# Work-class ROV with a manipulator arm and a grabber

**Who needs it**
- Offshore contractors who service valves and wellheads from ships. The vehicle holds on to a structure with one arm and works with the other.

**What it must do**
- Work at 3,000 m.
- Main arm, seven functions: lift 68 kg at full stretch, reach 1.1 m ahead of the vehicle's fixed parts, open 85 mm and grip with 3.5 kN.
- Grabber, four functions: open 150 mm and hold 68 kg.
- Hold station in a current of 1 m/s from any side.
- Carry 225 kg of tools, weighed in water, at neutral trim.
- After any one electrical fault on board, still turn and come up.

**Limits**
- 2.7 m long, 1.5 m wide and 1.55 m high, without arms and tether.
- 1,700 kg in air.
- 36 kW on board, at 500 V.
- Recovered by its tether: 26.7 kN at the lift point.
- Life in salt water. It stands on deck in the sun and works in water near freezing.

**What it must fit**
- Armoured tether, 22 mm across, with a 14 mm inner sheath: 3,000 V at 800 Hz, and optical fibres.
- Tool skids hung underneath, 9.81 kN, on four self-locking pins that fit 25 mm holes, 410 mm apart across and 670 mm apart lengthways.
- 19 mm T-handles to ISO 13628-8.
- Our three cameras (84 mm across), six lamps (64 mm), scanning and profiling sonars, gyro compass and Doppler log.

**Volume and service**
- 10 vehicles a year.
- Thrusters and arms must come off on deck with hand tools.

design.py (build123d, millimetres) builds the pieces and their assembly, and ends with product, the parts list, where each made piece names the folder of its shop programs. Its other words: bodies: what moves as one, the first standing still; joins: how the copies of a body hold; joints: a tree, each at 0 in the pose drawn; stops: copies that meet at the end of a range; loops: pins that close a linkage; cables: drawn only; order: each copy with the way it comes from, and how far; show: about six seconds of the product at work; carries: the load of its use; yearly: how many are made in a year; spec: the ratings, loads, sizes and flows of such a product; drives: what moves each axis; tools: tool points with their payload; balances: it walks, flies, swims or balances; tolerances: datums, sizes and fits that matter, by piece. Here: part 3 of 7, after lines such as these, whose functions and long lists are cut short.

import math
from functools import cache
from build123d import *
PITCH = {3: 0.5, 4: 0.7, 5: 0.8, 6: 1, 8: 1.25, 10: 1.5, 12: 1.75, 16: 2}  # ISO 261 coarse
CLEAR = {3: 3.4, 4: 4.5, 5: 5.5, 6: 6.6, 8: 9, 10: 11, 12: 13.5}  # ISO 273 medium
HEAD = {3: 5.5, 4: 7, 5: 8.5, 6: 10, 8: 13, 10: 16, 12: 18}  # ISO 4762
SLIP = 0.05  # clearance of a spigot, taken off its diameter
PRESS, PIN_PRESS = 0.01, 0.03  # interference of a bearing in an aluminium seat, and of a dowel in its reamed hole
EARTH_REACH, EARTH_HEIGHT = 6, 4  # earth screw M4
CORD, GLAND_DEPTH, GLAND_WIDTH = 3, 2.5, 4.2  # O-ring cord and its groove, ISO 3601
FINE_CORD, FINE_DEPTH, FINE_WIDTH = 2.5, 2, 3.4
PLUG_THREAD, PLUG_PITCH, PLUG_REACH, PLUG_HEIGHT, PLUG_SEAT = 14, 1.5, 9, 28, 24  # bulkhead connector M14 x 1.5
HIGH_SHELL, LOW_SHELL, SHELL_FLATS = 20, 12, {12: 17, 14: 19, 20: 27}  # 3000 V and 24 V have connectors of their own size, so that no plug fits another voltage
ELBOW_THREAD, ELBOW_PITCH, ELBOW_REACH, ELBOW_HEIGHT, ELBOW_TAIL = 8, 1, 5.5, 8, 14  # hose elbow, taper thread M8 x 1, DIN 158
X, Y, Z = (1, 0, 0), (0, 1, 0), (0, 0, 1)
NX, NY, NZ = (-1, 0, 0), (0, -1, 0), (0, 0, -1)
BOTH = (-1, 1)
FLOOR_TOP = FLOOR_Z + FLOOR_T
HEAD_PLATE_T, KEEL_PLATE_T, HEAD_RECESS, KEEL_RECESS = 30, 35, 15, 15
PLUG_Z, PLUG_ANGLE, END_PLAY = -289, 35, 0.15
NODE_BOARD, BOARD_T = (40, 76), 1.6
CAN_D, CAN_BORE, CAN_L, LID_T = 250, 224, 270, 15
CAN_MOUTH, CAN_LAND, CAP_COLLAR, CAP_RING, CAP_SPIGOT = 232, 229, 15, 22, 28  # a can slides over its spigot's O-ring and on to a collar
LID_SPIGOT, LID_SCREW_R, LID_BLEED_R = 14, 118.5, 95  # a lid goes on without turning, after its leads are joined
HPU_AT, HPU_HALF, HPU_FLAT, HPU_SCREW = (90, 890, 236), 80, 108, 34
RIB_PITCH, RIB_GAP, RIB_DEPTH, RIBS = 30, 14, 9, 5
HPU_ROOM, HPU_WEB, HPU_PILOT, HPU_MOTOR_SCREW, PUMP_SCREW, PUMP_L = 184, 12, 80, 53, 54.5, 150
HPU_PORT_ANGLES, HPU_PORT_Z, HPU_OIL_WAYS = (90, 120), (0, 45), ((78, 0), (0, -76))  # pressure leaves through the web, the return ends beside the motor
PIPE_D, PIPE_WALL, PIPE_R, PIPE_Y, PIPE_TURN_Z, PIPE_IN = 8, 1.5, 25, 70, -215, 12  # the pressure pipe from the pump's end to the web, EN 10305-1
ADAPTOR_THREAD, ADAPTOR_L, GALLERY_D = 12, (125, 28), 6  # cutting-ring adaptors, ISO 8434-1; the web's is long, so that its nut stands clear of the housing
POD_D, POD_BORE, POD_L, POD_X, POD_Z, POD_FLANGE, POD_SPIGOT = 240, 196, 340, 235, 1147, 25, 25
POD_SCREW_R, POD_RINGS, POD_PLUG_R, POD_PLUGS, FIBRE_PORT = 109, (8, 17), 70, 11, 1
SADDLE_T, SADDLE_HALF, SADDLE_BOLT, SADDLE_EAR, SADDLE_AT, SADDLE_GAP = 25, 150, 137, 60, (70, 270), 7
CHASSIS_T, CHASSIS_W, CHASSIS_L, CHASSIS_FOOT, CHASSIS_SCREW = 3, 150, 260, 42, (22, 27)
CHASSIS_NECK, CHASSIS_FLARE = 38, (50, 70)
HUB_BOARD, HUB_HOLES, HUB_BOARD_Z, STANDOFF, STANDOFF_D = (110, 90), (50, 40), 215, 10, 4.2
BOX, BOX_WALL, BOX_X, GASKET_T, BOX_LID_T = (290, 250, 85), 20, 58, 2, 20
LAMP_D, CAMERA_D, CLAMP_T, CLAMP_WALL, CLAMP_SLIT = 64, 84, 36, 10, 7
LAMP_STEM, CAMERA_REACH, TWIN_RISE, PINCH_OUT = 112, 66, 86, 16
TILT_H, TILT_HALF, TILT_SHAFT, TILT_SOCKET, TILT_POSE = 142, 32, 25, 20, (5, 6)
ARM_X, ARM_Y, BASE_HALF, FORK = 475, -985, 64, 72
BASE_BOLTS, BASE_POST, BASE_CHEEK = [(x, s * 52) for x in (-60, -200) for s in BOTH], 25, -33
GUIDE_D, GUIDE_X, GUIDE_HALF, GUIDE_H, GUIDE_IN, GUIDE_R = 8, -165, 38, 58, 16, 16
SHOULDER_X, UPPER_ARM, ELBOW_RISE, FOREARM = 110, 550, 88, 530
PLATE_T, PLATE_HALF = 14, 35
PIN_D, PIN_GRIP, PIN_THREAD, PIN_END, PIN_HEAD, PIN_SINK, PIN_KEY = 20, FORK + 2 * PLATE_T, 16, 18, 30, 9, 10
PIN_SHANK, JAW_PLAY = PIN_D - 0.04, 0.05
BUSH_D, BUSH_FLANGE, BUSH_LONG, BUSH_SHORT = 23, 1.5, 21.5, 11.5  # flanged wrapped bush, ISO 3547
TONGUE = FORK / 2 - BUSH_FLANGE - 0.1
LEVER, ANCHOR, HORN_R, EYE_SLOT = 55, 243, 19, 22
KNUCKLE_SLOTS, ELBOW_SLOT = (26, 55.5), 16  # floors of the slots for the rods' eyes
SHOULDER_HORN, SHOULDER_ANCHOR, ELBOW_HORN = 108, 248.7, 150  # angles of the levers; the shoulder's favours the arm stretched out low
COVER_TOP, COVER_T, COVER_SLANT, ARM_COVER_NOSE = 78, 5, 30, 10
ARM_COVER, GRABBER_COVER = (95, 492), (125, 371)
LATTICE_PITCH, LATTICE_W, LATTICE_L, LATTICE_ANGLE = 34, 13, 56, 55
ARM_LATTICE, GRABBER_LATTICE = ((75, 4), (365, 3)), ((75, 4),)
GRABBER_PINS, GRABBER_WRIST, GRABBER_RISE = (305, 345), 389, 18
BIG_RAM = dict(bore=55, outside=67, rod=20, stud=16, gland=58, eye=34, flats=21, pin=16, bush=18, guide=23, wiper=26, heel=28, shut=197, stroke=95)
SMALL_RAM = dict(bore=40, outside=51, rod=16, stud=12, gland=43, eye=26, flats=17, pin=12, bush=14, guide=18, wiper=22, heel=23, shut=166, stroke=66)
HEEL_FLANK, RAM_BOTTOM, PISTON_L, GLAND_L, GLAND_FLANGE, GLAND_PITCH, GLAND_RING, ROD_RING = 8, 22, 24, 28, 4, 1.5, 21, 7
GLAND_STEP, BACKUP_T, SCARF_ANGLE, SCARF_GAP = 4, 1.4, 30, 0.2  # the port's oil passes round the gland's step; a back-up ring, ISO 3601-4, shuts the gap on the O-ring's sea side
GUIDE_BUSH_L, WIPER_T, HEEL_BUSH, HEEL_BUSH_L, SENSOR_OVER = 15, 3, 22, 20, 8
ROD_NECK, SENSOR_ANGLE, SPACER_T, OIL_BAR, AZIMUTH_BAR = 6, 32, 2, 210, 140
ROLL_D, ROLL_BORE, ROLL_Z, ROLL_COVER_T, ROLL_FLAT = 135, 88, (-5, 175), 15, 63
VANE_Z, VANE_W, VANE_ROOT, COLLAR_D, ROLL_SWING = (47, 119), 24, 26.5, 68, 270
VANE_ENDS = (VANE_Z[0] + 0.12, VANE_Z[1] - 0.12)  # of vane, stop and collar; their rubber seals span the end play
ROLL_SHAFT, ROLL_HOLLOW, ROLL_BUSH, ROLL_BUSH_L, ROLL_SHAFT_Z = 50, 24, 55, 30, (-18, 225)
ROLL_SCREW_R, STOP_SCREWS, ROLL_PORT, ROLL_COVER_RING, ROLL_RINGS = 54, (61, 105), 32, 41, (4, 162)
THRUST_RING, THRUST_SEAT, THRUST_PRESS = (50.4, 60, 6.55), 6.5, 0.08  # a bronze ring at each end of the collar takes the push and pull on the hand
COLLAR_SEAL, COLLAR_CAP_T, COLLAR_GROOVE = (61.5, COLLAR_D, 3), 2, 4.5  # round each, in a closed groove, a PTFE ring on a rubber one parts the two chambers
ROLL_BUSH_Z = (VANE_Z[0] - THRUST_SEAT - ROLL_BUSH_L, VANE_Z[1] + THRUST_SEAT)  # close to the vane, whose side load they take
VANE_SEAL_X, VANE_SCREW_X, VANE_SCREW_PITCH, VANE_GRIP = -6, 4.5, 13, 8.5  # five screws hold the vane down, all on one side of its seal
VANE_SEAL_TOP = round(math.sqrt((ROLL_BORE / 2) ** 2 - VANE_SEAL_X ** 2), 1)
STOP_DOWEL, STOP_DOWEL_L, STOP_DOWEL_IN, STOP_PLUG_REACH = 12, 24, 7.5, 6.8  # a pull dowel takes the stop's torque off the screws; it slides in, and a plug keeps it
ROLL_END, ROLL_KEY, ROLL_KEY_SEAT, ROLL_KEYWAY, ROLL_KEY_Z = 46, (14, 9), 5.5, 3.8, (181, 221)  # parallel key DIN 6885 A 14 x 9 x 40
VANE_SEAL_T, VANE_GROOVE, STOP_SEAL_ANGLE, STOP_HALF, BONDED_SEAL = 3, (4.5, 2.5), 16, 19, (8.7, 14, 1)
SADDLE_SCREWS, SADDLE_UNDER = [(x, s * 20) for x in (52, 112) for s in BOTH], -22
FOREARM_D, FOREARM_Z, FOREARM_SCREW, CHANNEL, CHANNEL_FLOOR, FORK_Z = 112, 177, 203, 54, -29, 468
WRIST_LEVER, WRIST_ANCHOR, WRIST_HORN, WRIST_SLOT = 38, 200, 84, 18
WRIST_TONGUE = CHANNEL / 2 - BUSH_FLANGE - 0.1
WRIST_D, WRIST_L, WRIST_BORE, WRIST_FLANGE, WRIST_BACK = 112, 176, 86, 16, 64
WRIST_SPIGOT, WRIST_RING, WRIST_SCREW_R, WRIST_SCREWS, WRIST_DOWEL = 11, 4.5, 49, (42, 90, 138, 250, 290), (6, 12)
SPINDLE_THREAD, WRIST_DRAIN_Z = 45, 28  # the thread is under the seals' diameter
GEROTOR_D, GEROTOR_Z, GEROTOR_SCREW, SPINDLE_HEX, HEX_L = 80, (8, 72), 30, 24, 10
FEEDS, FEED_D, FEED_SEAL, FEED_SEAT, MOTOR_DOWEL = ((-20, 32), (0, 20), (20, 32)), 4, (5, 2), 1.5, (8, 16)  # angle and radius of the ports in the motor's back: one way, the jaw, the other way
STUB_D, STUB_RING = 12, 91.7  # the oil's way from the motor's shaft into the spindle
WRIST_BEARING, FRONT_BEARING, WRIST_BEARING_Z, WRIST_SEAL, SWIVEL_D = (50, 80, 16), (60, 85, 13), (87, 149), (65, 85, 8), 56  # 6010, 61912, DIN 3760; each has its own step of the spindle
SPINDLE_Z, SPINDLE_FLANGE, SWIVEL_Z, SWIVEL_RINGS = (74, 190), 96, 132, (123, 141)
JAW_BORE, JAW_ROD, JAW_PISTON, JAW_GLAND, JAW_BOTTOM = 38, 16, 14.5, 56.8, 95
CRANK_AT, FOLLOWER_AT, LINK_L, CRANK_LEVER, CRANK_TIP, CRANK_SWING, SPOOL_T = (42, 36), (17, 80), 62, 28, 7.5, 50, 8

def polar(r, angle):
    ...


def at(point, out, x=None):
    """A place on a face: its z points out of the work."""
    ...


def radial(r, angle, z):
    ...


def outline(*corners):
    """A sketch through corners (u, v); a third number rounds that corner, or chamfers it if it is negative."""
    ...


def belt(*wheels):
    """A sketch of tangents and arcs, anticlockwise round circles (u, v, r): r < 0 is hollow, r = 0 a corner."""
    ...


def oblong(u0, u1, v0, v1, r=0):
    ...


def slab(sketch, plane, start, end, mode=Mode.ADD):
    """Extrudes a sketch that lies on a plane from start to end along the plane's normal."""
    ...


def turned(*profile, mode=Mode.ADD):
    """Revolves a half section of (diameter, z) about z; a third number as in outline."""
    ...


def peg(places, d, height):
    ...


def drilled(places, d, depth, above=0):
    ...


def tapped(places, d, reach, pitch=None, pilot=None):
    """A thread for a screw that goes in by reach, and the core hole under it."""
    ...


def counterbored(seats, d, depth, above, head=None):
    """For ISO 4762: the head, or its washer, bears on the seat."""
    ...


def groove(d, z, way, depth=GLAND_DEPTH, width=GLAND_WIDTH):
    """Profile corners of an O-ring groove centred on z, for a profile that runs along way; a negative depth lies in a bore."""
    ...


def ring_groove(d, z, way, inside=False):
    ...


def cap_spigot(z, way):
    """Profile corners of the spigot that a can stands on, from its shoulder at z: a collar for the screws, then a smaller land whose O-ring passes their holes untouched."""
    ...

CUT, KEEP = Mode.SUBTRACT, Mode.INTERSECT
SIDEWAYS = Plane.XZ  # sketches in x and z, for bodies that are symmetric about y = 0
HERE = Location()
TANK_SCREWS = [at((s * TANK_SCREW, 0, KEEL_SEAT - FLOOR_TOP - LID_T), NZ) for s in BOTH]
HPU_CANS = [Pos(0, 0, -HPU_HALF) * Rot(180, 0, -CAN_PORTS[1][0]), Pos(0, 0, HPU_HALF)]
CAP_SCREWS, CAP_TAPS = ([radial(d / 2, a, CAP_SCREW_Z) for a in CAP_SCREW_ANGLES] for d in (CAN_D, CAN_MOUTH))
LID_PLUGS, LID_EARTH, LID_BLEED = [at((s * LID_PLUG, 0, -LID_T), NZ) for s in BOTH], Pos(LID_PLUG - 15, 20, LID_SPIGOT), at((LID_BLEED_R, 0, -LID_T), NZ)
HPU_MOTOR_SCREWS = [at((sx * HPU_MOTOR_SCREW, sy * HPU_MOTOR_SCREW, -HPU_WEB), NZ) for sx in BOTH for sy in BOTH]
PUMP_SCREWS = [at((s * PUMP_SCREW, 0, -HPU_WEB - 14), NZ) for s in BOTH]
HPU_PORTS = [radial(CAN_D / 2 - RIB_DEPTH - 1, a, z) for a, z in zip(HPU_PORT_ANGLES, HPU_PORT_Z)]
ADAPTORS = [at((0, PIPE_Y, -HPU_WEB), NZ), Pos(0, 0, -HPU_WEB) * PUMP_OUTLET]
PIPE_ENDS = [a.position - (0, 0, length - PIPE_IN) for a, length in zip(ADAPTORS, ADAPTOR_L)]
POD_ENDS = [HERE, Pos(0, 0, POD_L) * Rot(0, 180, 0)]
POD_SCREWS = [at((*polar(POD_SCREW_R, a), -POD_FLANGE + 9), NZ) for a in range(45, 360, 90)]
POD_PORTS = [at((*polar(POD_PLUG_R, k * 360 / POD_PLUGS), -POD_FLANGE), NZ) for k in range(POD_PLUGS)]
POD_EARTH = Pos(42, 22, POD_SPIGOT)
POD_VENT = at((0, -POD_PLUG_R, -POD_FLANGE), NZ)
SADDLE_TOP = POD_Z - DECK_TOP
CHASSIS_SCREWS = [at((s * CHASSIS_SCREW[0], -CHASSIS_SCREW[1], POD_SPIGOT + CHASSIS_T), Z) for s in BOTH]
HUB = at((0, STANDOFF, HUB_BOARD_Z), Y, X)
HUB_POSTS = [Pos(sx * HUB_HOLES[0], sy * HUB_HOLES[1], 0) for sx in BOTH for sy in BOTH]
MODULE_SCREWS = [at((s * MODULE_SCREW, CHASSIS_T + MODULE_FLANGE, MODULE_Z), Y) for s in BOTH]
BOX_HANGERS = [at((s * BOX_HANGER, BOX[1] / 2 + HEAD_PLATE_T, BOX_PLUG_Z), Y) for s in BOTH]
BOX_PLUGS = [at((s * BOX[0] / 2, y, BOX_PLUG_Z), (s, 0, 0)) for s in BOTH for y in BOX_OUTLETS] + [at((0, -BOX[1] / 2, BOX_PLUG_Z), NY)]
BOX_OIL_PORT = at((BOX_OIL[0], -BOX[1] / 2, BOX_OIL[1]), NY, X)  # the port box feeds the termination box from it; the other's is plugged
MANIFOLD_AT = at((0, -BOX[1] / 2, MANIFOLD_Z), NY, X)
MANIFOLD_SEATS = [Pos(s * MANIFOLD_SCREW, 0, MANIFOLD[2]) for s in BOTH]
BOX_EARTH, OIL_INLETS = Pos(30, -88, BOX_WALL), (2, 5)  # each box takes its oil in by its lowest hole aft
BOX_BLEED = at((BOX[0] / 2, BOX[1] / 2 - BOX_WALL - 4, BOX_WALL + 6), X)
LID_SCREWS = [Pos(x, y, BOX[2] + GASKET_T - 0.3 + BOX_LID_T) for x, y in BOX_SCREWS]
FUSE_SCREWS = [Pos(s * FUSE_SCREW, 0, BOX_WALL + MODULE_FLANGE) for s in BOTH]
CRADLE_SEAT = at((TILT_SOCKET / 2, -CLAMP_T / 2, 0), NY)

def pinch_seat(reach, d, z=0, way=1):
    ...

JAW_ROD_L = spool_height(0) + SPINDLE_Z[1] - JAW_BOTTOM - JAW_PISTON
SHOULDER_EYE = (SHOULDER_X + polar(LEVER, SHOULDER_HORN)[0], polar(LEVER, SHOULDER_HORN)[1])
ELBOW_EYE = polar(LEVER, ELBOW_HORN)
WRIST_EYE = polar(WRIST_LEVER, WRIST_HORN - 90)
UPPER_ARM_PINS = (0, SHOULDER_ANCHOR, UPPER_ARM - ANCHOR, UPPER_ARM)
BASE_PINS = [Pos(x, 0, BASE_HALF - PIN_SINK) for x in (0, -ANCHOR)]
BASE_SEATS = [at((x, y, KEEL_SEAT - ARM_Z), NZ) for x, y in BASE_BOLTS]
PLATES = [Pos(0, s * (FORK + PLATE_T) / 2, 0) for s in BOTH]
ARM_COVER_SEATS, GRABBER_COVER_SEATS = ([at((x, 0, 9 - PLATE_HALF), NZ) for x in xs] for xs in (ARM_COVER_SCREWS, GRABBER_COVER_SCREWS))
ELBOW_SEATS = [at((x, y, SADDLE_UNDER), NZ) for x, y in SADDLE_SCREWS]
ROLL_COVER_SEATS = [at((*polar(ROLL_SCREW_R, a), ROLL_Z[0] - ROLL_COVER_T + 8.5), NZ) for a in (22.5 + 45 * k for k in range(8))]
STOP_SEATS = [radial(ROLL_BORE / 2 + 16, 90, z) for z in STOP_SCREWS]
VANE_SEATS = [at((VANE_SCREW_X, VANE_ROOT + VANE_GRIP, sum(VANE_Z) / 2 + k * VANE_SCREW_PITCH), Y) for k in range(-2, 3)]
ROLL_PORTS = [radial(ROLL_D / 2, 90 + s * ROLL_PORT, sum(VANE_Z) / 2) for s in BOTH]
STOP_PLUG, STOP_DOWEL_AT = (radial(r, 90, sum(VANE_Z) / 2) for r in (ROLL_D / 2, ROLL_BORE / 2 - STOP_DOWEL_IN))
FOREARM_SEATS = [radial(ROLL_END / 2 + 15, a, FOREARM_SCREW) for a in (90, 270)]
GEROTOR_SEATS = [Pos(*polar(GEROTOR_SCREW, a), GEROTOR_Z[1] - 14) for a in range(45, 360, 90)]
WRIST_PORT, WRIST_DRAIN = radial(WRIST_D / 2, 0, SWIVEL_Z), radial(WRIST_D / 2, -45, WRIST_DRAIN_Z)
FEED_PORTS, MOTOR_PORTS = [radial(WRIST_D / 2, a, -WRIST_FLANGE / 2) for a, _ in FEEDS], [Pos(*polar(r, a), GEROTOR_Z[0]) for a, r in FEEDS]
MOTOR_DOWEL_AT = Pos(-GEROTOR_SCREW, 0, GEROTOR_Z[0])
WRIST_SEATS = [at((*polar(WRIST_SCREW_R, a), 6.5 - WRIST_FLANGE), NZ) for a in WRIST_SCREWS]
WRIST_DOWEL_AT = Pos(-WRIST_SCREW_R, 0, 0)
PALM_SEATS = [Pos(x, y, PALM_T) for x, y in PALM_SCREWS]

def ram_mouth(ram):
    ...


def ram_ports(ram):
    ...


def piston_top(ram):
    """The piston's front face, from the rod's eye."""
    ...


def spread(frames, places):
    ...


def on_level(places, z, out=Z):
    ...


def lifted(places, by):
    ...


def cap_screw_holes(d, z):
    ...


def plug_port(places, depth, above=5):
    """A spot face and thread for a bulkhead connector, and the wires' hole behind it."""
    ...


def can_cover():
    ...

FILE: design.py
def make_can_base():
    with BuildPart() as p:
        turned((0, -LID_T), (CAN_D, -LID_T, 6), (CAN_D, 0, -1), *cap_spigot(0, 1), (0, CAP_SPIGOT))
        tapped(CAP_TAPS, 5, 11)
        tapped(on_level(TANK_SCREWS, -LID_T, NZ), 10, 20)
        tapped([Pos(0, 0, CAP_SPIGOT)], 12, 20)
    return p.part


def can_lid(shell):
    """Its second connector is for 500 V; shell is the size of the first."""
    with BuildPart() as p:
        can_cover()
        for place, d in zip(LID_PLUGS, (shell, PLUG_THREAD)):
            tapped([place], d, PLUG_REACH, PLUG_PITCH, LID_T + LID_SPIGOT)
        tapped([LID_BLEED], ELBOW_THREAD, ELBOW_REACH + 2, ELBOW_PITCH, LID_T + LID_SPIGOT)
        tapped([LID_EARTH], 4, EARTH_REACH)
    return p.part


def make_can_lid():
    return can_lid(HIGH_SHELL)


def make_power_unit_lid():
    return can_lid(LOW_SHELL)


def make_can_end():
    with BuildPart() as p:
        can_cover()
    return p.part


def make_pump_housing():
    end = HPU_HALF + CAP_SPIGOT
    ribs = [c for k in range(RIBS) for c in groove(CAN_D, (k - (RIBS - 1) / 2) * RIB_PITCH, 1, RIB_DEPTH, RIB_GAP)]
    with BuildPart() as p:
        turned((HPU_ROOM, -end, -1), *cap_spigot(-HPU_HALF, -1)[::-1], (CAN_D, -HPU_HALF, -1), *ribs, (CAN_D, HPU_HALF, -1), *cap_spigot(HPU_HALF, 1),
               (HPU_ROOM, end, -1), (HPU_ROOM, HPU_WEB), (HPU_PILOT, HPU_WEB, -1), (HPU_PILOT, -HPU_WEB, -1), (HPU_ROOM, -HPU_WEB))
        slab(oblong(-CAN_D, -HPU_FLAT, -CAN_D, CAN_D), Plane.XY, -RIB_PITCH * 2, RIB_PITCH * 2, CUT)
        tapped([at((-HPU_FLAT, s * HPU_SCREW, 0), NX) for s in BOTH], 12, 18)
        drilled(HPU_MOTOR_SCREWS, CLEAR[10], 2 * HPU_WEB)
        drilled(on_level(PUMP_SCREWS, HPU_WEB), 10, 2 * HPU_WEB)  # M10
        drilled([Pos(x, y, HPU_WEB) for x, y in HPU_OIL_WAYS], 20, 2 * HPU_WEB)
        tapped(spread(HPU_CANS, CAP_TAPS), 5, 11)
        for port, depth in zip(HPU_PORTS, (16, 30)):
            plug_port([port], depth, RIB_DEPTH + 1)
        tapped(ADAPTORS[:1], ADAPTOR_THREAD, PLUG_REACH, PLUG_PITCH)
        drilled(HPU_PORTS[:1], GALLERY_D, CAN_D / 2 - RIB_DEPTH - 1 - PIPE_Y)
    return p.part


def make_pressure_pipe():
    turn = [Vector(0, end.Y, PIPE_TURN_Z) for end in PIPE_ENDS]
    with BuildPart() as p:
        with BuildLine() as path:
            Line(PIPE_ENDS[0], turn[0])
            TangentArc(*turn, tangent=NZ)
            Line(turn[1], PIPE_ENDS[1])
        with BuildSketch(Plane(PIPE_ENDS[0])):
            Circle(PIPE_D / 2)
            Circle(PIPE_D / 2 - PIPE_WALL, mode=CUT)
        sweep(path=path.line)
    return p.part


def make_pump_foot():
    with BuildPart() as p:
        slab(oblong(-RIB_PITCH * 2 + 2, RIB_PITCH * 2 - 2, -60, 60, 12), Plane.XY, 0, HPU_AT[2] - HPU_FLAT - FLOOR_TOP)
        drilled([at((0, s * HPU_SCREW, 0), NZ) for s in BOTH], CLEAR[12], HPU_AT[2])
    return p.part


# ---------------------------------------------------------------- electronics pods and junction boxes
def make_pod_tube():
    with BuildPart() as p:
        turned((POD_BORE, 0, -1.5), (POD_D, 0, -1), (POD_D, POD_L, -1), (POD_BORE, POD_L, -1.5))
        tapped(spread(POD_ENDS, on_level(POD_SCREWS, 0, NZ)), 8, 14)
    return p.part


def pod_cap():
    spigot = POD_BORE - 2 * SLIP  # H8/f7
    turned((0, -POD_FLANGE), (POD_D, -POD_FLANGE, -1), (POD_D, 0, -1), (spigot, 0), *[c for z in POD_RINGS for c in groove(spigot, z, 1)], (spigot, POD_SPIGOT, -1), (0, POD_SPIGOT))
    counterbored(POD_SCREWS, 8, POD_FLANGE, 9)


def make_pod_blank_cap():
    with BuildPart() as p:
        pod_cap()
        tapped([at((0, 0, -POD_FLANGE), NZ)], 12, 14)  # for a puller
        tapped([POD_VENT], PLUG_THREAD, PLUG_REACH, PLUG_PITCH, POD_FLANGE + POD_SPIGOT)
    return p.part


def make_pod_connector_cap():
    with BuildPart() as p:
        pod_cap()
        for ports, d in ((POD_PORTS[:FIBRE_PORT + 1], PLUG_THREAD), (POD_PORTS[FIBRE_PORT + 1:], LOW_SHELL)):
            tapped(ports, d, PLUG_REACH, PLUG_PITCH, POD_FLANGE + POD_SPIGOT)
        tapped(on_level(CHASSIS_SCREWS, POD_SPIGOT), 6, 9)
        tapped([POD_EARTH], 4, EARTH_REACH)
    return p.part

def make_pod_saddle():
    with BuildPart() as p:
        slab(oblong(-SADDLE_HALF, SADDLE_HALF, -SADDLE_TOP, SADDLE_EAR, 4), Plane.XY, -SADDLE_T / 2, SADDLE_T / 2)
        peg([Pos(0, 0, -SADDLE_T / 2)], 2 * SADDLE_TOP - 2, SADDLE_T)
        fillet([e for e in p.edges().filter_by(Axis.Z) if abs(e.center().Y - SADDLE_EAR) < 0.1 and abs(e.center().X) < SADDLE_TOP], 9)
        drilled([Pos(0, 0, SADDLE_T / 2)], POD_D, SADDLE_T)
        slab(oblong(0, POD_D, -SADDLE_GAP / 2, SADDLE_GAP / 2), Plane.XY, -SADDLE_T / 2, SADDLE_T / 2, CUT)
        drilled([at((s * SADDLE_BOLT, SADDLE_EAR, 0), Y) for s in BOTH], CLEAR[12], 2 * SADDLE_TOP)
    return p.part


def make_pod_chassis():
    top, foot = POD_SPIGOT + CHASSIS_L, POD_SPIGOT + CHASSIS_T
    half = [(CHASSIS_NECK, 0), (CHASSIS_NECK, CHASSIS_FLARE[0]), (CHASSIS_W / 2, CHASSIS_FLARE[1]), (CHASSIS_W / 2, top)]
    with BuildPart() as p:
        slab(outline((-CHASSIS_FOOT, POD_SPIGOT), (CHASSIS_T, POD_SPIGOT, 2 * CHASSIS_T), (CHASSIS_T, top), (0, top), (0, foot, CHASSIS_T), (-CHASSIS_FOOT, foot)), Plane.YZ, -CHASSIS_W / 2, CHASSIS_W / 2)
        slab(outline(*half, *[(-x, z) for x, z in half[::-1]]), SIDEWAYS, -CHASSIS_T, CHASSIS_FOOT, KEEP)
        drilled(CHASSIS_SCREWS, CLEAR[6], CHASSIS_T)
        drilled(MODULE_SCREWS, CLEAR[4], 10)
        drilled([HUB * h for h in HUB_POSTS], STANDOFF_D, STANDOFF)
    return p.part


def make_hub_board():
    with BuildPart() as p:
        slab(oblong(-HUB_BOARD[0] / 2, HUB_BOARD[0] / 2, -HUB_BOARD[1] / 2, HUB_BOARD[1] / 2), Plane.XY, 0, BOARD_T)
        drilled(on_level(HUB_POSTS, BOARD_T), 3.2, BOARD_T)
    return p.part


def box_plan(inset=0):
    return oblong(inset - BOX[0] / 2, BOX[0] / 2 - inset, inset - BOX[1] / 2, BOX[1] / 2 - inset, 16 if inset else 8)


def make_junction_box():
    with BuildPart() as p:
        slab(box_plan(), Plane.XY, 0, BOX[2])
        slab(box_plan(BOX_WALL), Plane.XY, BOX_WALL, BOX[2], CUT)
        tapped(on_level(LID_SCREWS, BOX[2]), 6, 13)
        tapped(on_level(FUSE_SCREWS, BOX_WALL), 6, 8)
        tapped([h * Pos(0, 0, -HEAD_PLATE_T) for h in BOX_HANGERS], 8, 10)
        drilled(BOX_PLUGS, PLUG_THREAD, BOX_WALL + 3)
        tapped([BOX_BLEED], ELBOW_THREAD, ELBOW_REACH + 2, ELBOW_PITCH, BOX_WALL + 16)
        tapped([BOX_OIL_PORT], ELBOW_THREAD, ELBOW_REACH + 2, ELBOW_PITCH, BOX_WALL)
        tapped(spread([MANIFOLD_AT], on_level(MANIFOLD_SEATS, 0)), 6, 10)
        tapped([BOX_EARTH], 4, EARTH_REACH)
    return p.part


def make_box_gasket():
    with BuildPart() as p:
        slab(box_plan(), Plane.XY, 0, GASKET_T)
        slab(box_plan(BOX_WALL), Plane.XY, 0, GASKET_T, CUT)
        drilled(on_level(LID_SCREWS, GASKET_T), CLEAR[6], GASKET_T)
    return p.part


def make_box_lid():
    with BuildPart() as p:
        slab(box_plan(), Plane.XY, 0, BOX_LID_T)
        drilled(on_level(LID_SCREWS, BOX_LID_T), 7.5, BOX_LID_T)
    return p.part


# ---------------------------------------------------------------- clamps for lamps and cameras
def clamp_ring(reach, d, z=0, way=1):
    """A slit ring with its pinch screw's holes; the ring's outside is part of the clamp's outline."""
    drilled([at((reach, CLAMP_T / 2, z), Y)], d, CLAMP_T)
    slab(oblong(reach, reach + d, z - CLAMP_SLIT / 2, z + CLAMP_SLIT / 2), SIDEWAYS, -CLAMP_T / 2, CLAMP_T / 2, CUT)
    drilled([pinch_seat(reach, d, z, way)], CLEAR[6], 15)
    drilled([pinch_seat(reach, d, z, -way)], 6, 15)  # M6


def clamp(reach, d, foot):
    lug = reach + d / 2 + PINCH_OUT + 9
    slab(belt((0, foot, 0), (0, -foot, 0), (reach, 0, d / 2 + CLAMP_WALL)), SIDEWAYS, -CLAMP_T / 2, CLAMP_T / 2)
    slab(oblong(reach, lug, -15, 15, 3), SIDEWAYS, -CLAMP_T / 2, CLAMP_T / 2)


def ease_corners(part):
    """Rounds the hollow corners that run through a clamp, for the cutter."""
    def hollow(edge):
        return sum(part.is_inside(edge.center() + Vector(polar(0.3, a)[0], 0, polar(0.3, a)[1])) for a in range(10, 360, 30)) > 7

    fillet([e for e in part.edges().filter_by(Axis.Y) if hollow(e)], 3.5)


def shaft_socket():
    drilled([at((0, 0, 0), NX)], TILT_SHAFT, TILT_SOCKET)
    drilled([CRADLE_SEAT], CLEAR[6], CLAMP_T / 2)


def make_lamp_stem():
    with BuildPart() as p:
        clamp(LAMP_STEM, LAMP_D, 16)
        ease_corners(p.part)
        clamp_ring(LAMP_STEM, LAMP_D)
        tapped([at((0, 0, 0), NX)], 10, 25)
    return p.part


def cradle(d):
    with BuildPart() as p:
        clamp(CAMERA_REACH, d, 24)
        ease_corners(p.part)
        clamp_ring(CAMERA_REACH, d)
        shaft_socket()
    return p.part


def make_lamp_cradle():
    return cradle(LAMP_D)


def make_camera_cradle():
    return cradle(CAMERA_D)


def make_twin_cradle():
    with BuildPart() as p:
        clamp(CAMERA_REACH, CAMERA_D, 24)
        peg([at((CAMERA_REACH, -CLAMP_T / 2, TWIN_RISE), Y)], LAMP_D + 2 * CLAMP_WALL, CLAMP_T)
        slab(oblong(CAMERA_REACH, CAMERA_REACH + LAMP_D / 2 + PINCH_OUT + 9, TWIN_RISE - 15, TWIN_RISE + 15, 3), SIDEWAYS, -CLAMP_T / 2, CLAMP_T / 2)
        ease_corners(p.part)
        clamp_ring(CAMERA_REACH, CAMERA_D, way=-1)
        clamp_ring(CAMERA_REACH, LAMP_D, TWIN_RISE)
        shaft_socket()
    return p.part


# ---------------------------------------------------------------- arms: base and links
def pin_holes(points, d, half):
    """Bores along y through (x, z), half deep to each side."""
    drilled([at((x, half, z), Y) for x, z in points], d, 2 * half)


def make_arm_base():
    posts = sorted({x for x, _ in BASE_BOLTS})
    boss = [(x, y, 22) for x, y in BASE_BOLTS]
    with BuildPart() as p:
        slab(belt((0, 0, 32), boss[1], boss[3], (-ANCHOR, 0, 26), boss[2], boss[0]), Plane.XY, -BASE_HALF, BASE_HALF)
        slab(oblong(-2 * ANCHOR, ANCHOR, BASE_CHEEK, ANCHOR), Plane.XY, -FORK / 2, FORK / 2, CUT)
        for start, end in ((-2 * ANCHOR, posts[0] - BASE_POST), (posts[0] + BASE_POST, posts[1] - BASE_POST), (posts[1] + BASE_POST, ANCHOR)):
            slab(oblong(start, end, -FORK / 2, FORK / 2, 10.5), SIDEWAYS, -BASE_CHEEK, ANCHOR, CUT)
        tapped(on_level(BASE_SEATS, -BASE_HALF, NZ), 12, 20)
        drilled(BASE_PINS, PIN_HEAD + 2, 0, PIN_SINK)
        drilled(BASE_PINS, PIN_D, PIN_GRIP + 1)
        drilled(BASE_PINS, PIN_THREAD, 2 * BASE_HALF)
        drilled([Pos(GUIDE_X, s * GUIDE_HALF, BASE_HALF) for s in BOTH], GUIDE_D + 0.4, GUIDE_IN)  # room for the epoxy
    return p.part


def make_hose_guide():
    with BuildPart() as p:
        with BuildLine(Plane.YZ) as path:
            FilletPolyline((-GUIDE_HALF, -GUIDE_IN), (-GUIDE_HALF, GUIDE_H), (GUIDE_HALF, GUIDE_H), (GUIDE_HALF, -GUIDE_IN), radius=GUIDE_R)
        with BuildSketch(Plane((0, -GUIDE_HALF, -GUIDE_IN))):
            Circle(GUIDE_D / 2)
        sweep(path=path.line)
    return p.part


def make_knuckle():
    nose, (eye_x, eye_z) = SHOULDER_X + 26, SHOULDER_EYE
    with BuildPart() as p:
        slab(belt((0, 0, 30), (34, -TONGUE + 30, 30), (nose, -TONGUE, 0), (nose, TONGUE, 0), (36, TONGUE + 12, -12), (0, LEVER, HORN_R)), Plane.XY, -TONGUE, 2 * LEVER)
        slab(belt((-40, -TONGUE, 0), (SHOULDER_X - 40, -TONGUE + 30, 30), (SHOULDER_X, 0, 25.5), (eye_x, eye_z, HORN_R), (eye_x - 32, TONGUE + 12, -12), (-40, TONGUE, 0)), SIDEWAYS, -2 * LEVER, 2 * LEVER, KEEP)
        slab(oblong(-LEVER, KNUCKLE_SLOTS[0], -2 * LEVER, 2 * LEVER), Plane.XY, -EYE_SLOT / 2, EYE_SLOT / 2, CUT)
        slab(oblong(KNUCKLE_SLOTS[1], nose, -2 * LEVER, 2 * LEVER), SIDEWAYS, -EYE_SLOT / 2, EYE_SLOT / 2, CUT)
        drilled([Pos(0, 0, TONGUE)], BUSH_D, 2 * TONGUE)
        drilled([Pos(0, LEVER, TONGUE)], BIG_RAM["pin"] - PIN_PRESS, 2 * TONGUE)
        pin_holes([(SHOULDER_X, 0)], BUSH_D, TONGUE)
        pin_holes([SHOULDER_EYE], BIG_RAM["pin"] - PIN_PRESS, TONGUE)
    return p.part


def arm_plate(pins, tip, lattice, seats):
    with BuildPart() as p:
        slab(belt((0, 0, 30), (60, 0, PLATE_HALF), (pins[-1] - 55, 0, PLATE_HALF), (pins[-1], 0, tip), (pins[-1] - 55, 0, PLATE_HALF), (60, 0, PLATE_HALF)), SIDEWAYS, -PLATE_T / 2, PLATE_T / 2)
        with BuildSketch(SIDEWAYS):
            with Locations(*[(x + k * LATTICE_PITCH, 0) for x, count in lattice for k in range(count)]):
                SlotOverall(LATTICE_L, LATTICE_W, rotation=LATTICE_ANGLE)
        extrude(amount=PLATE_T, both=True, mode=CUT)
        pin_holes([(x, 0) for x in pins], PIN_D, PLATE_T)
        counterbored(seats, 5, 2 * PLATE_HALF, 9)
    return p.part


def make_upper_arm_plate():
    return arm_plate(UPPER_ARM_PINS, 27, ARM_LATTICE, ARM_COVER_SEATS)


def make_grabber_plate():
    return arm_plate((0, SHOULDER_ANCHOR, *GRABBER_PINS), 26, GRABBER_LATTICE, GRABBER_COVER_SEATS)


def cover_section():
    outer, inner = PIN_GRIP / 2, FORK / 2
    return outline((outer, PLATE_HALF), (outer, COVER_TOP, 34), (-outer, COVER_TOP, 34), (-outer, PLATE_HALF), (-inner, PLATE_HALF),
                   (-inner, COVER_TOP - COVER_T, 28), (inner, COVER_TOP - COVER_T, 28), (inner, PLATE_HALF))


def arm_cover(span, front_slant, seats):
    rise = COVER_TOP - PLATE_HALF
    back, front = (rise * math.tan(math.radians(a)) for a in (COVER_SLANT, front_slant))
    with BuildPart() as p:
        slab(cover_section(), Plane.YZ, *span)
        slab(outline((span[0] - back, PLATE_HALF - rise), (span[1] + front, PLATE_HALF - rise), (span[1] - 2 * front, COVER_TOP + rise), (span[0] + 2 * back, COVER_TOP + rise)), SIDEWAYS, -PIN_GRIP, PIN_GRIP, KEEP)
        tapped(on_level(spread(PLATES, seats), PLATE_HALF, NZ), 5, 9)
    return p.part


def make_upper_arm_cover():
    return arm_cover(ARM_COVER, ARM_COVER_NOSE, ARM_COVER_SEATS)


def make_grabber_cover():
    return arm_cover(GRABBER_COVER, 0, GRABBER_COVER_SEATS)


def make_pivot_pin(stock=0):
    """stock, here and on the other hardened pieces: what is left on a diameter for the grinder."""
    shank, end = PIN_SHANK + stock, -PIN_GRIP - PIN_END
    with BuildPart() as p:
        turned((0, end), (PIN_THREAD, end, -1.3), (PIN_THREAD, -PIN_GRIP - 3), (13, -PIN_GRIP - 3), (13, -PIN_GRIP), (shank, -PIN_GRIP, -0.5), (shank, 0), (PIN_HEAD, 0, -0.3), (PIN_HEAD, 5, -1), (0, 5))
        drilled([Pos(0, 0, 5)], PIN_KEY, 11)
        with BuildSketch(Plane.XY.offset(5)):
            RegularPolygon(PIN_KEY / 2, 6, major_radius=False)
        extrude(amount=-7, mode=CUT)
    return p.part


def make_anchor_spacer():
    with BuildPart() as p:
        turned((PIN_D + 0.4, 0), (32, 0), (32, SPACER_T), (PIN_D + 0.4, SPACER_T))
    return p.part


def make_elbow_bracket():
    seat, tail = ELBOW_RISE - ROLL_FLAT, SADDLE_SCREWS[-1][0] + 24
    with BuildPart() as p:
        slab(belt((0, 0, 24), (44, SADDLE_UNDER - 16, -16), (tail - 10, SADDLE_UNDER + 10, 10), (tail + 8, seat, 0), (-22, seat + 6.5, -6.5), (*ELBOW_EYE, HORN_R)), SIDEWAYS, -TONGUE, TONGUE)
        slab(oblong(-2 * LEVER, ELBOW_SLOT, -LEVER, LEVER), SIDEWAYS, -EYE_SLOT / 2, EYE_SLOT / 2, CUT)
        pin_holes([(0, 0)], BUSH_D, TONGUE)
        pin_holes([ELBOW_EYE], BIG_RAM["pin"] - PIN_PRESS, TONGUE)
        drilled(ELBOW_SEATS, CLEAR[10], seat - SADDLE_UNDER)
    return p.part


# ---------------------------------------------------------------- arms: cylinders
def barrel(ram):
    mouth, bore, gland, heel, side = ram_mouth(ram), ram["bore"], ram["gland"], ram["heel"], ram["outside"] / 2 + 1
    with BuildPart() as p:
        turned((0, -heel - 1), (ram["outside"], -heel - 1), (ram["outside"], mouth, -0.5), (gland, mouth), (gland, mouth - 13), (gland + 0.6, mouth - 13), (gland + 0.6, mouth - 16),
               (bore, mouth - 16, -1.3), (bore, RAM_BOTTOM), (0, RAM_BOTTOM))
        slab(belt((0, 0, heel), (side, HEEL_FLANK, 0), (side, mouth, 0), (-side, mouth, 0), (-side, HEEL_FLANK, 0)), SIDEWAYS, -side, side, KEEP)  # the anchor's lug, as wide as the barrel
        pin_holes([(0, 0)], HEEL_BUSH, ram["outside"] / 2)
        drilled(ram_ports(ram), ELBOW_THREAD, 10)
    return p.part


def gland(ram):
    """z = 0 is the barrel's mouth; from the oil outward: guide bush, seal, wiper."""
    nose, rod, root, bushed, wiped = ram["bore"] - SLIP, ram["rod"] + 0.2, ram["gland"] - 2.2, GUIDE_BUSH_L - GLAND_L, GLAND_FLANGE - WIPER_T
    with BuildPart() as p:
        turned((ram["guide"], -GLAND_L, -0.3), (nose - 7, -GLAND_L), (nose - 7, GLAND_STEP - GLAND_L), (nose, GLAND_STEP - GLAND_L, -0.5),
               *groove(nose, BACKUP_T / 2 - GLAND_RING, 1, FINE_DEPTH, FINE_WIDTH + BACKUP_T), (nose, -12.5), (ram["gland"], -12.5, -1),
               (ram["gland"], -3), (root, -3), (root, 0), (ram["outside"], 0, -0.3), (ram["outside"], GLAND_FLANGE, -0.8), (ram["wiper"], GLAND_FLANGE, -0.3), (ram["wiper"], wiped), (rod, wiped),
               *groove(rod, -ROD_RING, -1, 0.1 - FINE_DEPTH, FINE_WIDTH), (rod, bushed), (ram["guide"], bushed))
        drilled([Pos(s * (ram["wiper"] + ram["bore"]) / 4, 0, GLAND_FLANGE) for s in BOTH], 4, 4)  # for a pin spanner
    return p.part


def piston(bore, stud, length, boss):
    """z = 0 is its front face."""
    d = bore - SLIP
    with BuildPart() as p:
        turned((stud, -length), (bore - 12, -length, -0.3), (bore - 12, boss - length), (d, boss - length, -0.5), *ring_groove(d, (boss - length) / 2, 1), (d, 0, -0.5), (stud, 0))
    return p.part


def stud_end(d, z, length):
    """Profile corners of a rod's threaded end, up to its shoulder at z."""
    relief = d - 1.5 * PITCH[d]
    return [(0, z - length), (d, z - length, -1.2), (d, z - 3.5), (relief, z - 3.5), (relief, z)]


def ram_rod(ram, stock):
    """z = 0 is the eye."""
    eye, rod, top = ram["eye"], ram["rod"] + stock, piston_top(ram)
    with BuildPart() as p:
        turned(*stud_end(ram["stud"], top, PISTON_L - 2), (rod, top, -0.8), (rod, -eye / 2 - ROD_NECK), (eye, -eye / 2 + 3), (eye, eye / 2 - 1, -4), (0, eye / 2 - 1))
        slab(oblong(-eye, eye, -ram["flats"] / 2, ram["flats"] / 2), Plane.XY, -ram["shut"], eye, KEEP)
        pin_holes([(0, 0)], ram["bush"] - stock, eye)
    return p.part


def make_barrel():
    return barrel(BIG_RAM)


def make_gland():
    return gland(BIG_RAM)


def make_piston():
    return piston(BIG_RAM["bore"], BIG_RAM["stud"], PISTON_L, 6)


def make_rod(stock=0):
    return ram_rod(BIG_RAM, stock)


def make_wrist_barrel():
    return barrel(SMALL_RAM)


def make_wrist_gland():
    return gland(SMALL_RAM)


def make_wrist_piston():
    return piston(SMALL_RAM["bore"], SMALL_RAM["stud"], PISTON_L, 6)


def make_wrist_rod(stock=0):
    return ram_rod(SMALL_RAM, stock)


# ---------------------------------------------------------------- main arm: vane actuator and forearm
def chamber_end(z, way):
    """Profile corners from the bush's seat outward, past the thrust ring's seat and the collar seal's groove, to the chamber's end at z."""
    seat, floor = z + way * THRUST_SEAT, z + way * COLLAR_GROOVE
    return [(ROLL_BUSH, seat, -0.3), (THRUST_RING[1], seat), (THRUST_RING[1], floor, -0.3), (COLLAR_D, floor), (COLLAR_D, z)]


def make_roll_housing():
    land, bush = ROLL_SHAFT + 0.2, ROLL_BUSH_Z[1] + ROLL_BUSH_L
    with BuildPart() as p:
        turned((ROLL_BORE, ROLL_Z[0], -1), (ROLL_D, ROLL_Z[0], -0.5), (ROLL_D, ROLL_Z[1] - 30), (ROLL_D - 14, ROLL_Z[1], -1), (land, ROLL_Z[1], -0.8),
               *groove(land, ROLL_RINGS[1], -1, 0.1 - FINE_DEPTH, FINE_WIDTH), (land, bush), (ROLL_BUSH, bush), *chamber_end(VANE_Z[1], 1), (ROLL_BORE, VANE_Z[1]))
        slab(oblong(ROLL_FLAT, ROLL_D, -ROLL_D, ROLL_D), Plane.XY, *ROLL_Z, CUT)
        tapped([at((ROLL_FLAT, y, z), X) for z, y in SADDLE_SCREWS], 10, 12.5, pilot=19.5)
        tapped(on_level(ROLL_COVER_SEATS, ROLL_Z[0], NZ), 8, 18.5)
        counterbored(lifted(STOP_SEATS, -BONDED_SEAL[2]), 8, 22, 13)
        tapped([STOP_PLUG], PLUG_THREAD, STOP_PLUG_REACH, PLUG_PITCH, 12)
        drilled([STOP_PLUG], STOP_DOWEL + 0.02, 30)
        tapped(ROLL_PORTS, ELBOW_THREAD, ELBOW_REACH + 2, ELBOW_PITCH, 30)
    return p.part


def make_roll_cover():
    back, spigot, land, bush = ROLL_Z[0] - ROLL_COVER_T, ROLL_BORE - SLIP, ROLL_SHAFT + 0.2, ROLL_BUSH_Z[0]
    with BuildPart() as p:
        turned((70, back, -0.5), (ROLL_D, back, 5), (ROLL_D, ROLL_Z[0], -0.5), (spigot, ROLL_Z[0]), *groove(spigot, ROLL_COVER_RING - BACKUP_T / 2, 1, GLAND_DEPTH, GLAND_WIDTH + BACKUP_T), (spigot, VANE_Z[0], -0.5), *chamber_end(VANE_Z[0], -1)[::-1],
               (ROLL_BUSH, bush), (land, bush), *groove(land, ROLL_RINGS[0], -1, 0.1 - FINE_DEPTH, FINE_WIDTH), (land, back + 8, -0.5), (70, back + 8))
        slab(oblong(ROLL_FLAT, ROLL_D, -ROLL_D, ROLL_D), Plane.XY, back, ROLL_Z[0], CUT)
        counterbored(ROLL_COVER_SEATS, 8, ROLL_COVER_T, 8.5)
    return p.part


def make_thrust_ring():
    bore, outside, length = THRUST_RING
    with BuildPart() as p:
        turned((bore, 0), (outside + THRUST_PRESS, 0, -0.4), (outside + THRUST_PRESS, length), (bore, length, -0.5))
    return p.part


def make_collar_seal():
    with BuildPart() as p:
        peg([HERE], *COLLAR_SEAL[1:])
        drilled([HERE], COLLAR_SEAL[0], 0, COLLAR_SEAL[2])
    return p.part


def make_collar_seal_cap():
    bore, outside = THRUST_RING[1] + 2 * SLIP, COLLAR_D - SLIP
    with BuildPart() as p:
        turned((bore, 0), (outside, 0), (outside, COLLAR_CAP_T), (bore, COLLAR_CAP_T))
    return p.part


def key_plan(less=0):
    with BuildSketch(mode=Mode.PRIVATE) as s:
        with Locations((0, sum(ROLL_KEY_Z) / 2)):
            SlotOverall(ROLL_KEY_Z[1] - ROLL_KEY_Z[0] - less, ROLL_KEY[0] - less, rotation=90)
    return s.sketch


def roll_key():
    with BuildPart() as p:
        slab(key_plan(0.02), Plane.YZ, ROLL_END / 2 - ROLL_KEY_SEAT, ROLL_END / 2 - ROLL_KEY_SEAT + ROLL_KEY[1])
    return p.part


def make_roll_shaft():
    start, end = VANE_ENDS
    with BuildPart() as p:
        turned((ROLL_HOLLOW, ROLL_SHAFT_Z[0], -1), (ROLL_SHAFT, ROLL_SHAFT_Z[0], -1), (ROLL_SHAFT, start), (COLLAR_D, start), (COLLAR_D, end), (ROLL_SHAFT, end),
               (ROLL_SHAFT, FOREARM_Z - 3), (ROLL_END + 2, FOREARM_Z - 0.5), (ROLL_END, FOREARM_Z - 0.5), (ROLL_END, ROLL_SHAFT_Z[1], -1), (ROLL_HOLLOW, ROLL_SHAFT_Z[1], -1))
        slab(key_plan(), Plane.YZ, ROLL_END / 2 - ROLL_KEY_SEAT, ROLL_END, CUT)
        slab(oblong(-VANE_W / 2, VANE_W / 2, VANE_ROOT, COLLAR_D), Plane.XY, *VANE_Z, CUT)
        tapped(lifted(VANE_SEATS, -VANE_GRIP), 6, 7.5, pilot=11.5)
        drilled(cap_screw_holes(ROLL_END, FOREARM_SCREW), 12, 14)  # M12
    return p.part


def seal_loop(root, top, out, back):
    """A frame round a vane, in y and z: from its root to the bore at top and from face to face, grown by out and hollow from back inward."""
    def plate(by):
        return oblong(root - by, top + by, VANE_Z[0] - by, VANE_Z[1] + by)

    return plate(out) - plate(-back)


def vane_groove(root, top, plane):
    slab(seal_loop(root, top, 3, VANE_GROOVE[1]), plane, -VANE_GROOVE[0] / 2, VANE_GROOVE[0] / 2, CUT)


def vane_seal(root, top):
    with BuildPart() as p:
        slab(seal_loop(root, top, VANE_SEAL_T - VANE_GROOVE[1], VANE_GROOVE[1]), Plane.YZ, -VANE_SEAL_T / 2, VANE_SEAL_T / 2)
    return p.part


def make_vane_seal():
    return vane_seal(VANE_ROOT, VANE_SEAL_TOP)


def make_stop_seal():
    return vane_seal(COLLAR_D / 2, ROLL_BORE / 2)


def make_vane():
    with BuildPart() as p:
        peg([Pos(0, 0, VANE_ENDS[0])], ROLL_BORE - 0.1, VANE_ENDS[1] - VANE_ENDS[0])
        slab(oblong(-VANE_W / 2 + 0.02, VANE_W / 2 - 0.02, VANE_ROOT, ROLL_BORE), Plane.XY, *VANE_Z, KEEP)
        vane_groove(VANE_ROOT, VANE_SEAL_TOP, Plane.YZ.offset(VANE_SEAL_X))
        counterbored(VANE_SEATS, 6, VANE_GRIP, 10, HEAD[6] - 1)
    return p.part


def make_vane_stop():
    half = (360 - ROLL_SWING) / 2
    apex = VANE_W / 2 / math.sin(math.radians(half)) + 0.1
    corner = apex + STOP_HALF / math.tan(math.radians(half))  # beyond it the oil gets behind a vane that lies on the stop
    with BuildPart() as p:
        turned((COLLAR_D + 0.1, VANE_ENDS[0]), (ROLL_BORE - 0.02, VANE_ENDS[0]), (ROLL_BORE - 0.02, VANE_ENDS[1]), (COLLAR_D + 0.1, VANE_ENDS[1]))
        slab(outline((0, apex), (STOP_HALF, corner), (STOP_HALF, ROLL_BORE), (-STOP_HALF, ROLL_BORE), (-STOP_HALF, corner)), Plane.XY, *VANE_Z, KEEP)
        vane_groove(COLLAR_D / 2, ROLL_BORE / 2, Plane.YZ.rotated((0, 0, STOP_SEAL_ANGLE)))
        drilled(STOP_SEATS, 8, 30)  # M8
        drilled([STOP_DOWEL_AT], STOP_DOWEL + 0.02, 0, ROLL_BORE / 2)
    return p.part


def make_forearm():
    r, start, relief, bottom = FOREARM_D / 2 + 1, ROLL_SHAFT_Z[1] + 14, ROLL_END + 10, ROLL_SHAFT_Z[1]
    with BuildPart() as p:
        turned((ROLL_END + SLIP, FOREARM_Z, -1), (FOREARM_D, FOREARM_Z, -1), (FOREARM_D, FOREARM + 31), (0, FOREARM + 31), (0, start + 30), (ROLL_HOLLOW, start + 30),
               (ROLL_HOLLOW, bottom), (ROLL_END + SLIP, bottom), (ROLL_END + SLIP, bottom - 1), (relief, bottom - 1), (relief, bottom - 5), (ROLL_END + SLIP, bottom - 5))
        slab(oblong(0, ROLL_END / 2 + ROLL_KEYWAY, -ROLL_KEY[0] / 2, ROLL_KEY[0] / 2), Plane.XY, FOREARM_Z, ROLL_KEY_Z[1], CUT)  # the keyway runs out into the relief
        slab(belt((-r, FOREARM_Z - 1, 0), (r, FOREARM_Z - 1, 0), (r, FOREARM - 85, 0), (0, FOREARM, 30), (-r, FOREARM - 85, 0)), SIDEWAYS, -PIN_GRIP / 2, PIN_GRIP / 2, KEEP)
        slab(oblong(-CHANNEL / 2, CHANNEL / 2, start, 2 * FOREARM, 12), Plane.YZ, CHANNEL_FLOOR, r, CUT)
        slab(oblong(-CHANNEL / 2, CHANNEL / 2, FORK_Z, 2 * FOREARM, 12), Plane.YZ, -r, r, CUT)
        pin_holes([(0, FOREARM), (0, FOREARM - WRIST_ANCHOR)], PIN_D, r)
        counterbored(FOREARM_SEATS, 12, 20, 15)
    return p.part


# ---------------------------------------------------------------- wrists
def wrist_cap(z, tail, turn=0):
    """The cap that closes a wrist at z, and carries and feeds its motor; tail is the z of its back face. Dowels clock housing and motor on it, turned by turn."""
    spigot, joint_face = WRIST_BORE - SLIP, Pos(0, 0, z) * Rot(0, 0, turn)
    turned((0, tail), (WRIST_D, tail), (WRIST_D, z, -0.5), (spigot, z), *groove(spigot, z + WRIST_RING, 1), (spigot, z + WRIST_SPIGOT, -0.8), (GEROTOR_D + SLIP, z + WRIST_SPIGOT, -0.5),
           (GEROTOR_D + SLIP, z + GEROTOR_Z[0]), (0, z + GEROTOR_Z[0]))
    tapped(on_level(GEROTOR_SEATS, z + GEROTOR_Z[0]), 8, 10)
    counterbored(spread([joint_face], WRIST_SEATS), 6, WRIST_FLANGE, 6.5, HEAD[6] - 1)
    for place, (d, length) in ((WRIST_DOWEL_AT, WRIST_DOWEL), (MOTOR_DOWEL_AT, MOTOR_DOWEL)):
        drilled([joint_face * place], d - PIN_PRESS, length / 2 + 3)
    tapped(spread([joint_face], FEED_PORTS), ELBOW_THREAD, ELBOW_REACH + 2, ELBOW_PITCH)
    for port, (_, r) in zip(FEED_PORTS, FEEDS):
        drilled([joint_face * port], FEED_D, WRIST_D / 2 - r + FEED_D)
    drilled(spread([joint_face], MOTOR_PORTS), FEED_D - 0.5, GEROTOR_Z[0] + WRIST_FLANGE / 2)
    drilled(spread([joint_face], MOTOR_PORTS), FEED_SEAL[0] + 2 * FEED_SEAL[1], FEED_SEAT)


def make_wrist_yoke():
    root = WRIST_BACK - WRIST_FLANGE
    with BuildPart() as p:
        wrist_cap(WRIST_BACK, root)
        slab(belt((-46, root, 0), (-43, root - 8.5, -8.5), (0, 0, 23), (*WRIST_EYE, 12), (50, root - 8.5, -8.5), (50.5, root, 0), (0, root + 1, 0)), SIDEWAYS, -WRIST_TONGUE, WRIST_TONGUE)
        slab(oblong(-WRIST_D, WRIST_D, -WRIST_D, 24), SIDEWAYS, -WRIST_SLOT / 2, WRIST_SLOT / 2, CUT)
        pin_holes([(0, 0)], BUSH_D, WRIST_TONGUE)
        pin_holes([WRIST_EYE], SMALL_RAM["pin"] - PIN_PRESS, WRIST_TONGUE)
    return p.part


def make_grabber_block():
    pins = [(GRABBER_RISE, x - GRABBER_WRIST) for x in GRABBER_PINS]
    with BuildPart() as p:
        wrist_cap(0, -WRIST_FLANGE, 90)
        slab(oblong(GRABBER_RISE - PLATE_HALF + 1, GRABBER_RISE + 22, -FORK / 2, FORK / 2), Plane.XY, pins[0][1] - 20, -WRIST_FLANGE)
        pin_holes(pins, PIN_D, FORK / 2)
    return p.part

def make_wrist_housing():  # it is warmed to take the bearings' outer rings, so that no force goes through their balls
    land, (outer, mouth), rear = SWIVEL_D + 0.1, (b[1] - PRESS for b in (WRIST_BEARING, FRONT_BEARING)), WRIST_BEARING_Z[0]
    back, front = rear + WRIST_BEARING[2], WRIST_BEARING_Z[1] - END_PLAY
    with BuildPart() as p:
        turned((WRIST_D, 0, -0.5), (WRIST_D, WRIST_L, -2), (mouth, WRIST_L, -0.8), (mouth, front), (78, front), (78, front - 1), (land, front - 1, -0.5),
               *ring_groove(land, SWIVEL_RINGS[1], -1, True), *ring_groove(land, SWIVEL_Z, -1, True), *ring_groove(land, SWIVEL_RINGS[0], -1, True),
               (land, back + 1), (74, back + 1), (74, back), (outer, back), (outer, rear, -0.8), (WRIST_BORE, rear), (WRIST_BORE, 0, -1))
        tapped(on_level(WRIST_SEATS, 0, NZ), 6, 15.5)
        drilled(on_level([WRIST_DOWEL_AT], 0, NZ), WRIST_DOWEL[0] + 0.02, WRIST_DOWEL[1] / 2 + 3)
        tapped([WRIST_DRAIN], ELBOW_THREAD, ELBOW_REACH + 2, ELBOW_PITCH, 16)
        tapped([WRIST_PORT], ELBOW_THREAD, ELBOW_REACH + 2, ELBOW_PITCH, 20)
        drilled([WRIST_PORT], 3, 30)
        drilled([Pos(-34.5, 0, front - 1)], 4.5, front - back - 2)  # the motor's drain oil fills the front bearing too
    return p.part


def make_spindle():  # the jaw's cylinder too. It grows step by step, so that no ring passes over a seal's track, and the nut clamps the rear ring on a shoulder
    d, seat, (back, front), relief = WRIST_BEARING[0], FRONT_BEARING[0], SPINDLE_Z, WRIST_BEARING_Z[0] - 1.5
    abutment, shoulder = (z + b[2] for z, b in zip(WRIST_BEARING_Z, (WRIST_BEARING, FRONT_BEARING)))
    with BuildPart() as p:
        turned((SPINDLE_HEX, back), (SPINDLE_THREAD, back, -1), (SPINDLE_THREAD, relief), (SPINDLE_THREAD - 2.2, relief), (SPINDLE_THREAD - 2.2, relief + 3), (d - 2, relief + 3), (d, relief + 5),
               (d, abutment), (SWIVEL_D - 1.2, abutment), (SWIVEL_D, abutment + 3),
               (SWIVEL_D, SWIVEL_Z - 5), (SWIVEL_D - 2, SWIVEL_Z - 2), (SWIVEL_D - 2, SWIVEL_Z + 2), (SWIVEL_D, SWIVEL_Z + 5),  # the cross hole lies in a waist, where it can't cut a seal
               (SWIVEL_D, WRIST_BEARING_Z[1] - 0.5), (seat, WRIST_BEARING_Z[1] - 0.5, -0.5), (seat, shoulder), (WRIST_SEAL[0] - 1.6, shoulder), (WRIST_SEAL[0], shoulder + 3), (WRIST_SEAL[0], WRIST_L + 1),
               (SPINDLE_FLANGE, WRIST_L + 1, -0.5), (SPINDLE_FLANGE, front, -0.5), (JAW_BORE, front, -1), (JAW_BORE, JAW_BOTTOM), (STUB_D, JAW_BOTTOM),
               (STUB_D, back + HEX_L + 3, -0.8), (SPINDLE_HEX, back + HEX_L + 3))
        with BuildSketch(Plane.XY.offset(back)):
            RegularPolygon(SPINDLE_HEX / 2, 6, major_radius=False)
        extrude(amount=HEX_L + 1, mode=CUT)
        drilled([radial(SWIVEL_D / 2, 0, SWIVEL_Z)], 3, 11)
        drilled(on_level(PALM_SEATS, front), 8, front - WRIST_L - 1)  # M8
    return p.part


def make_jaw_piston():
    return piston(JAW_BORE, 12, JAW_PISTON, 2)


def make_jaw_rod(stock=0):  # z = 0 is the middle of the spool's groove
    rod, gap, collar = JAW_ROD + stock, CRANK_TIP + 0.12, CRANK_TIP + SPOOL_T
    with BuildPart() as p:
        turned(*stud_end(12, -JAW_ROD_L, JAW_PISTON - 1), (rod, -JAW_ROD_L, -0.8), (rod, -collar), (JAW_BORE, -collar, -0.5), (JAW_BORE, -gap), (12.6, -gap), (12.6, gap),
               (JAW_BORE, gap), (JAW_BORE, collar, -0.5), (0, collar))
    return p.part
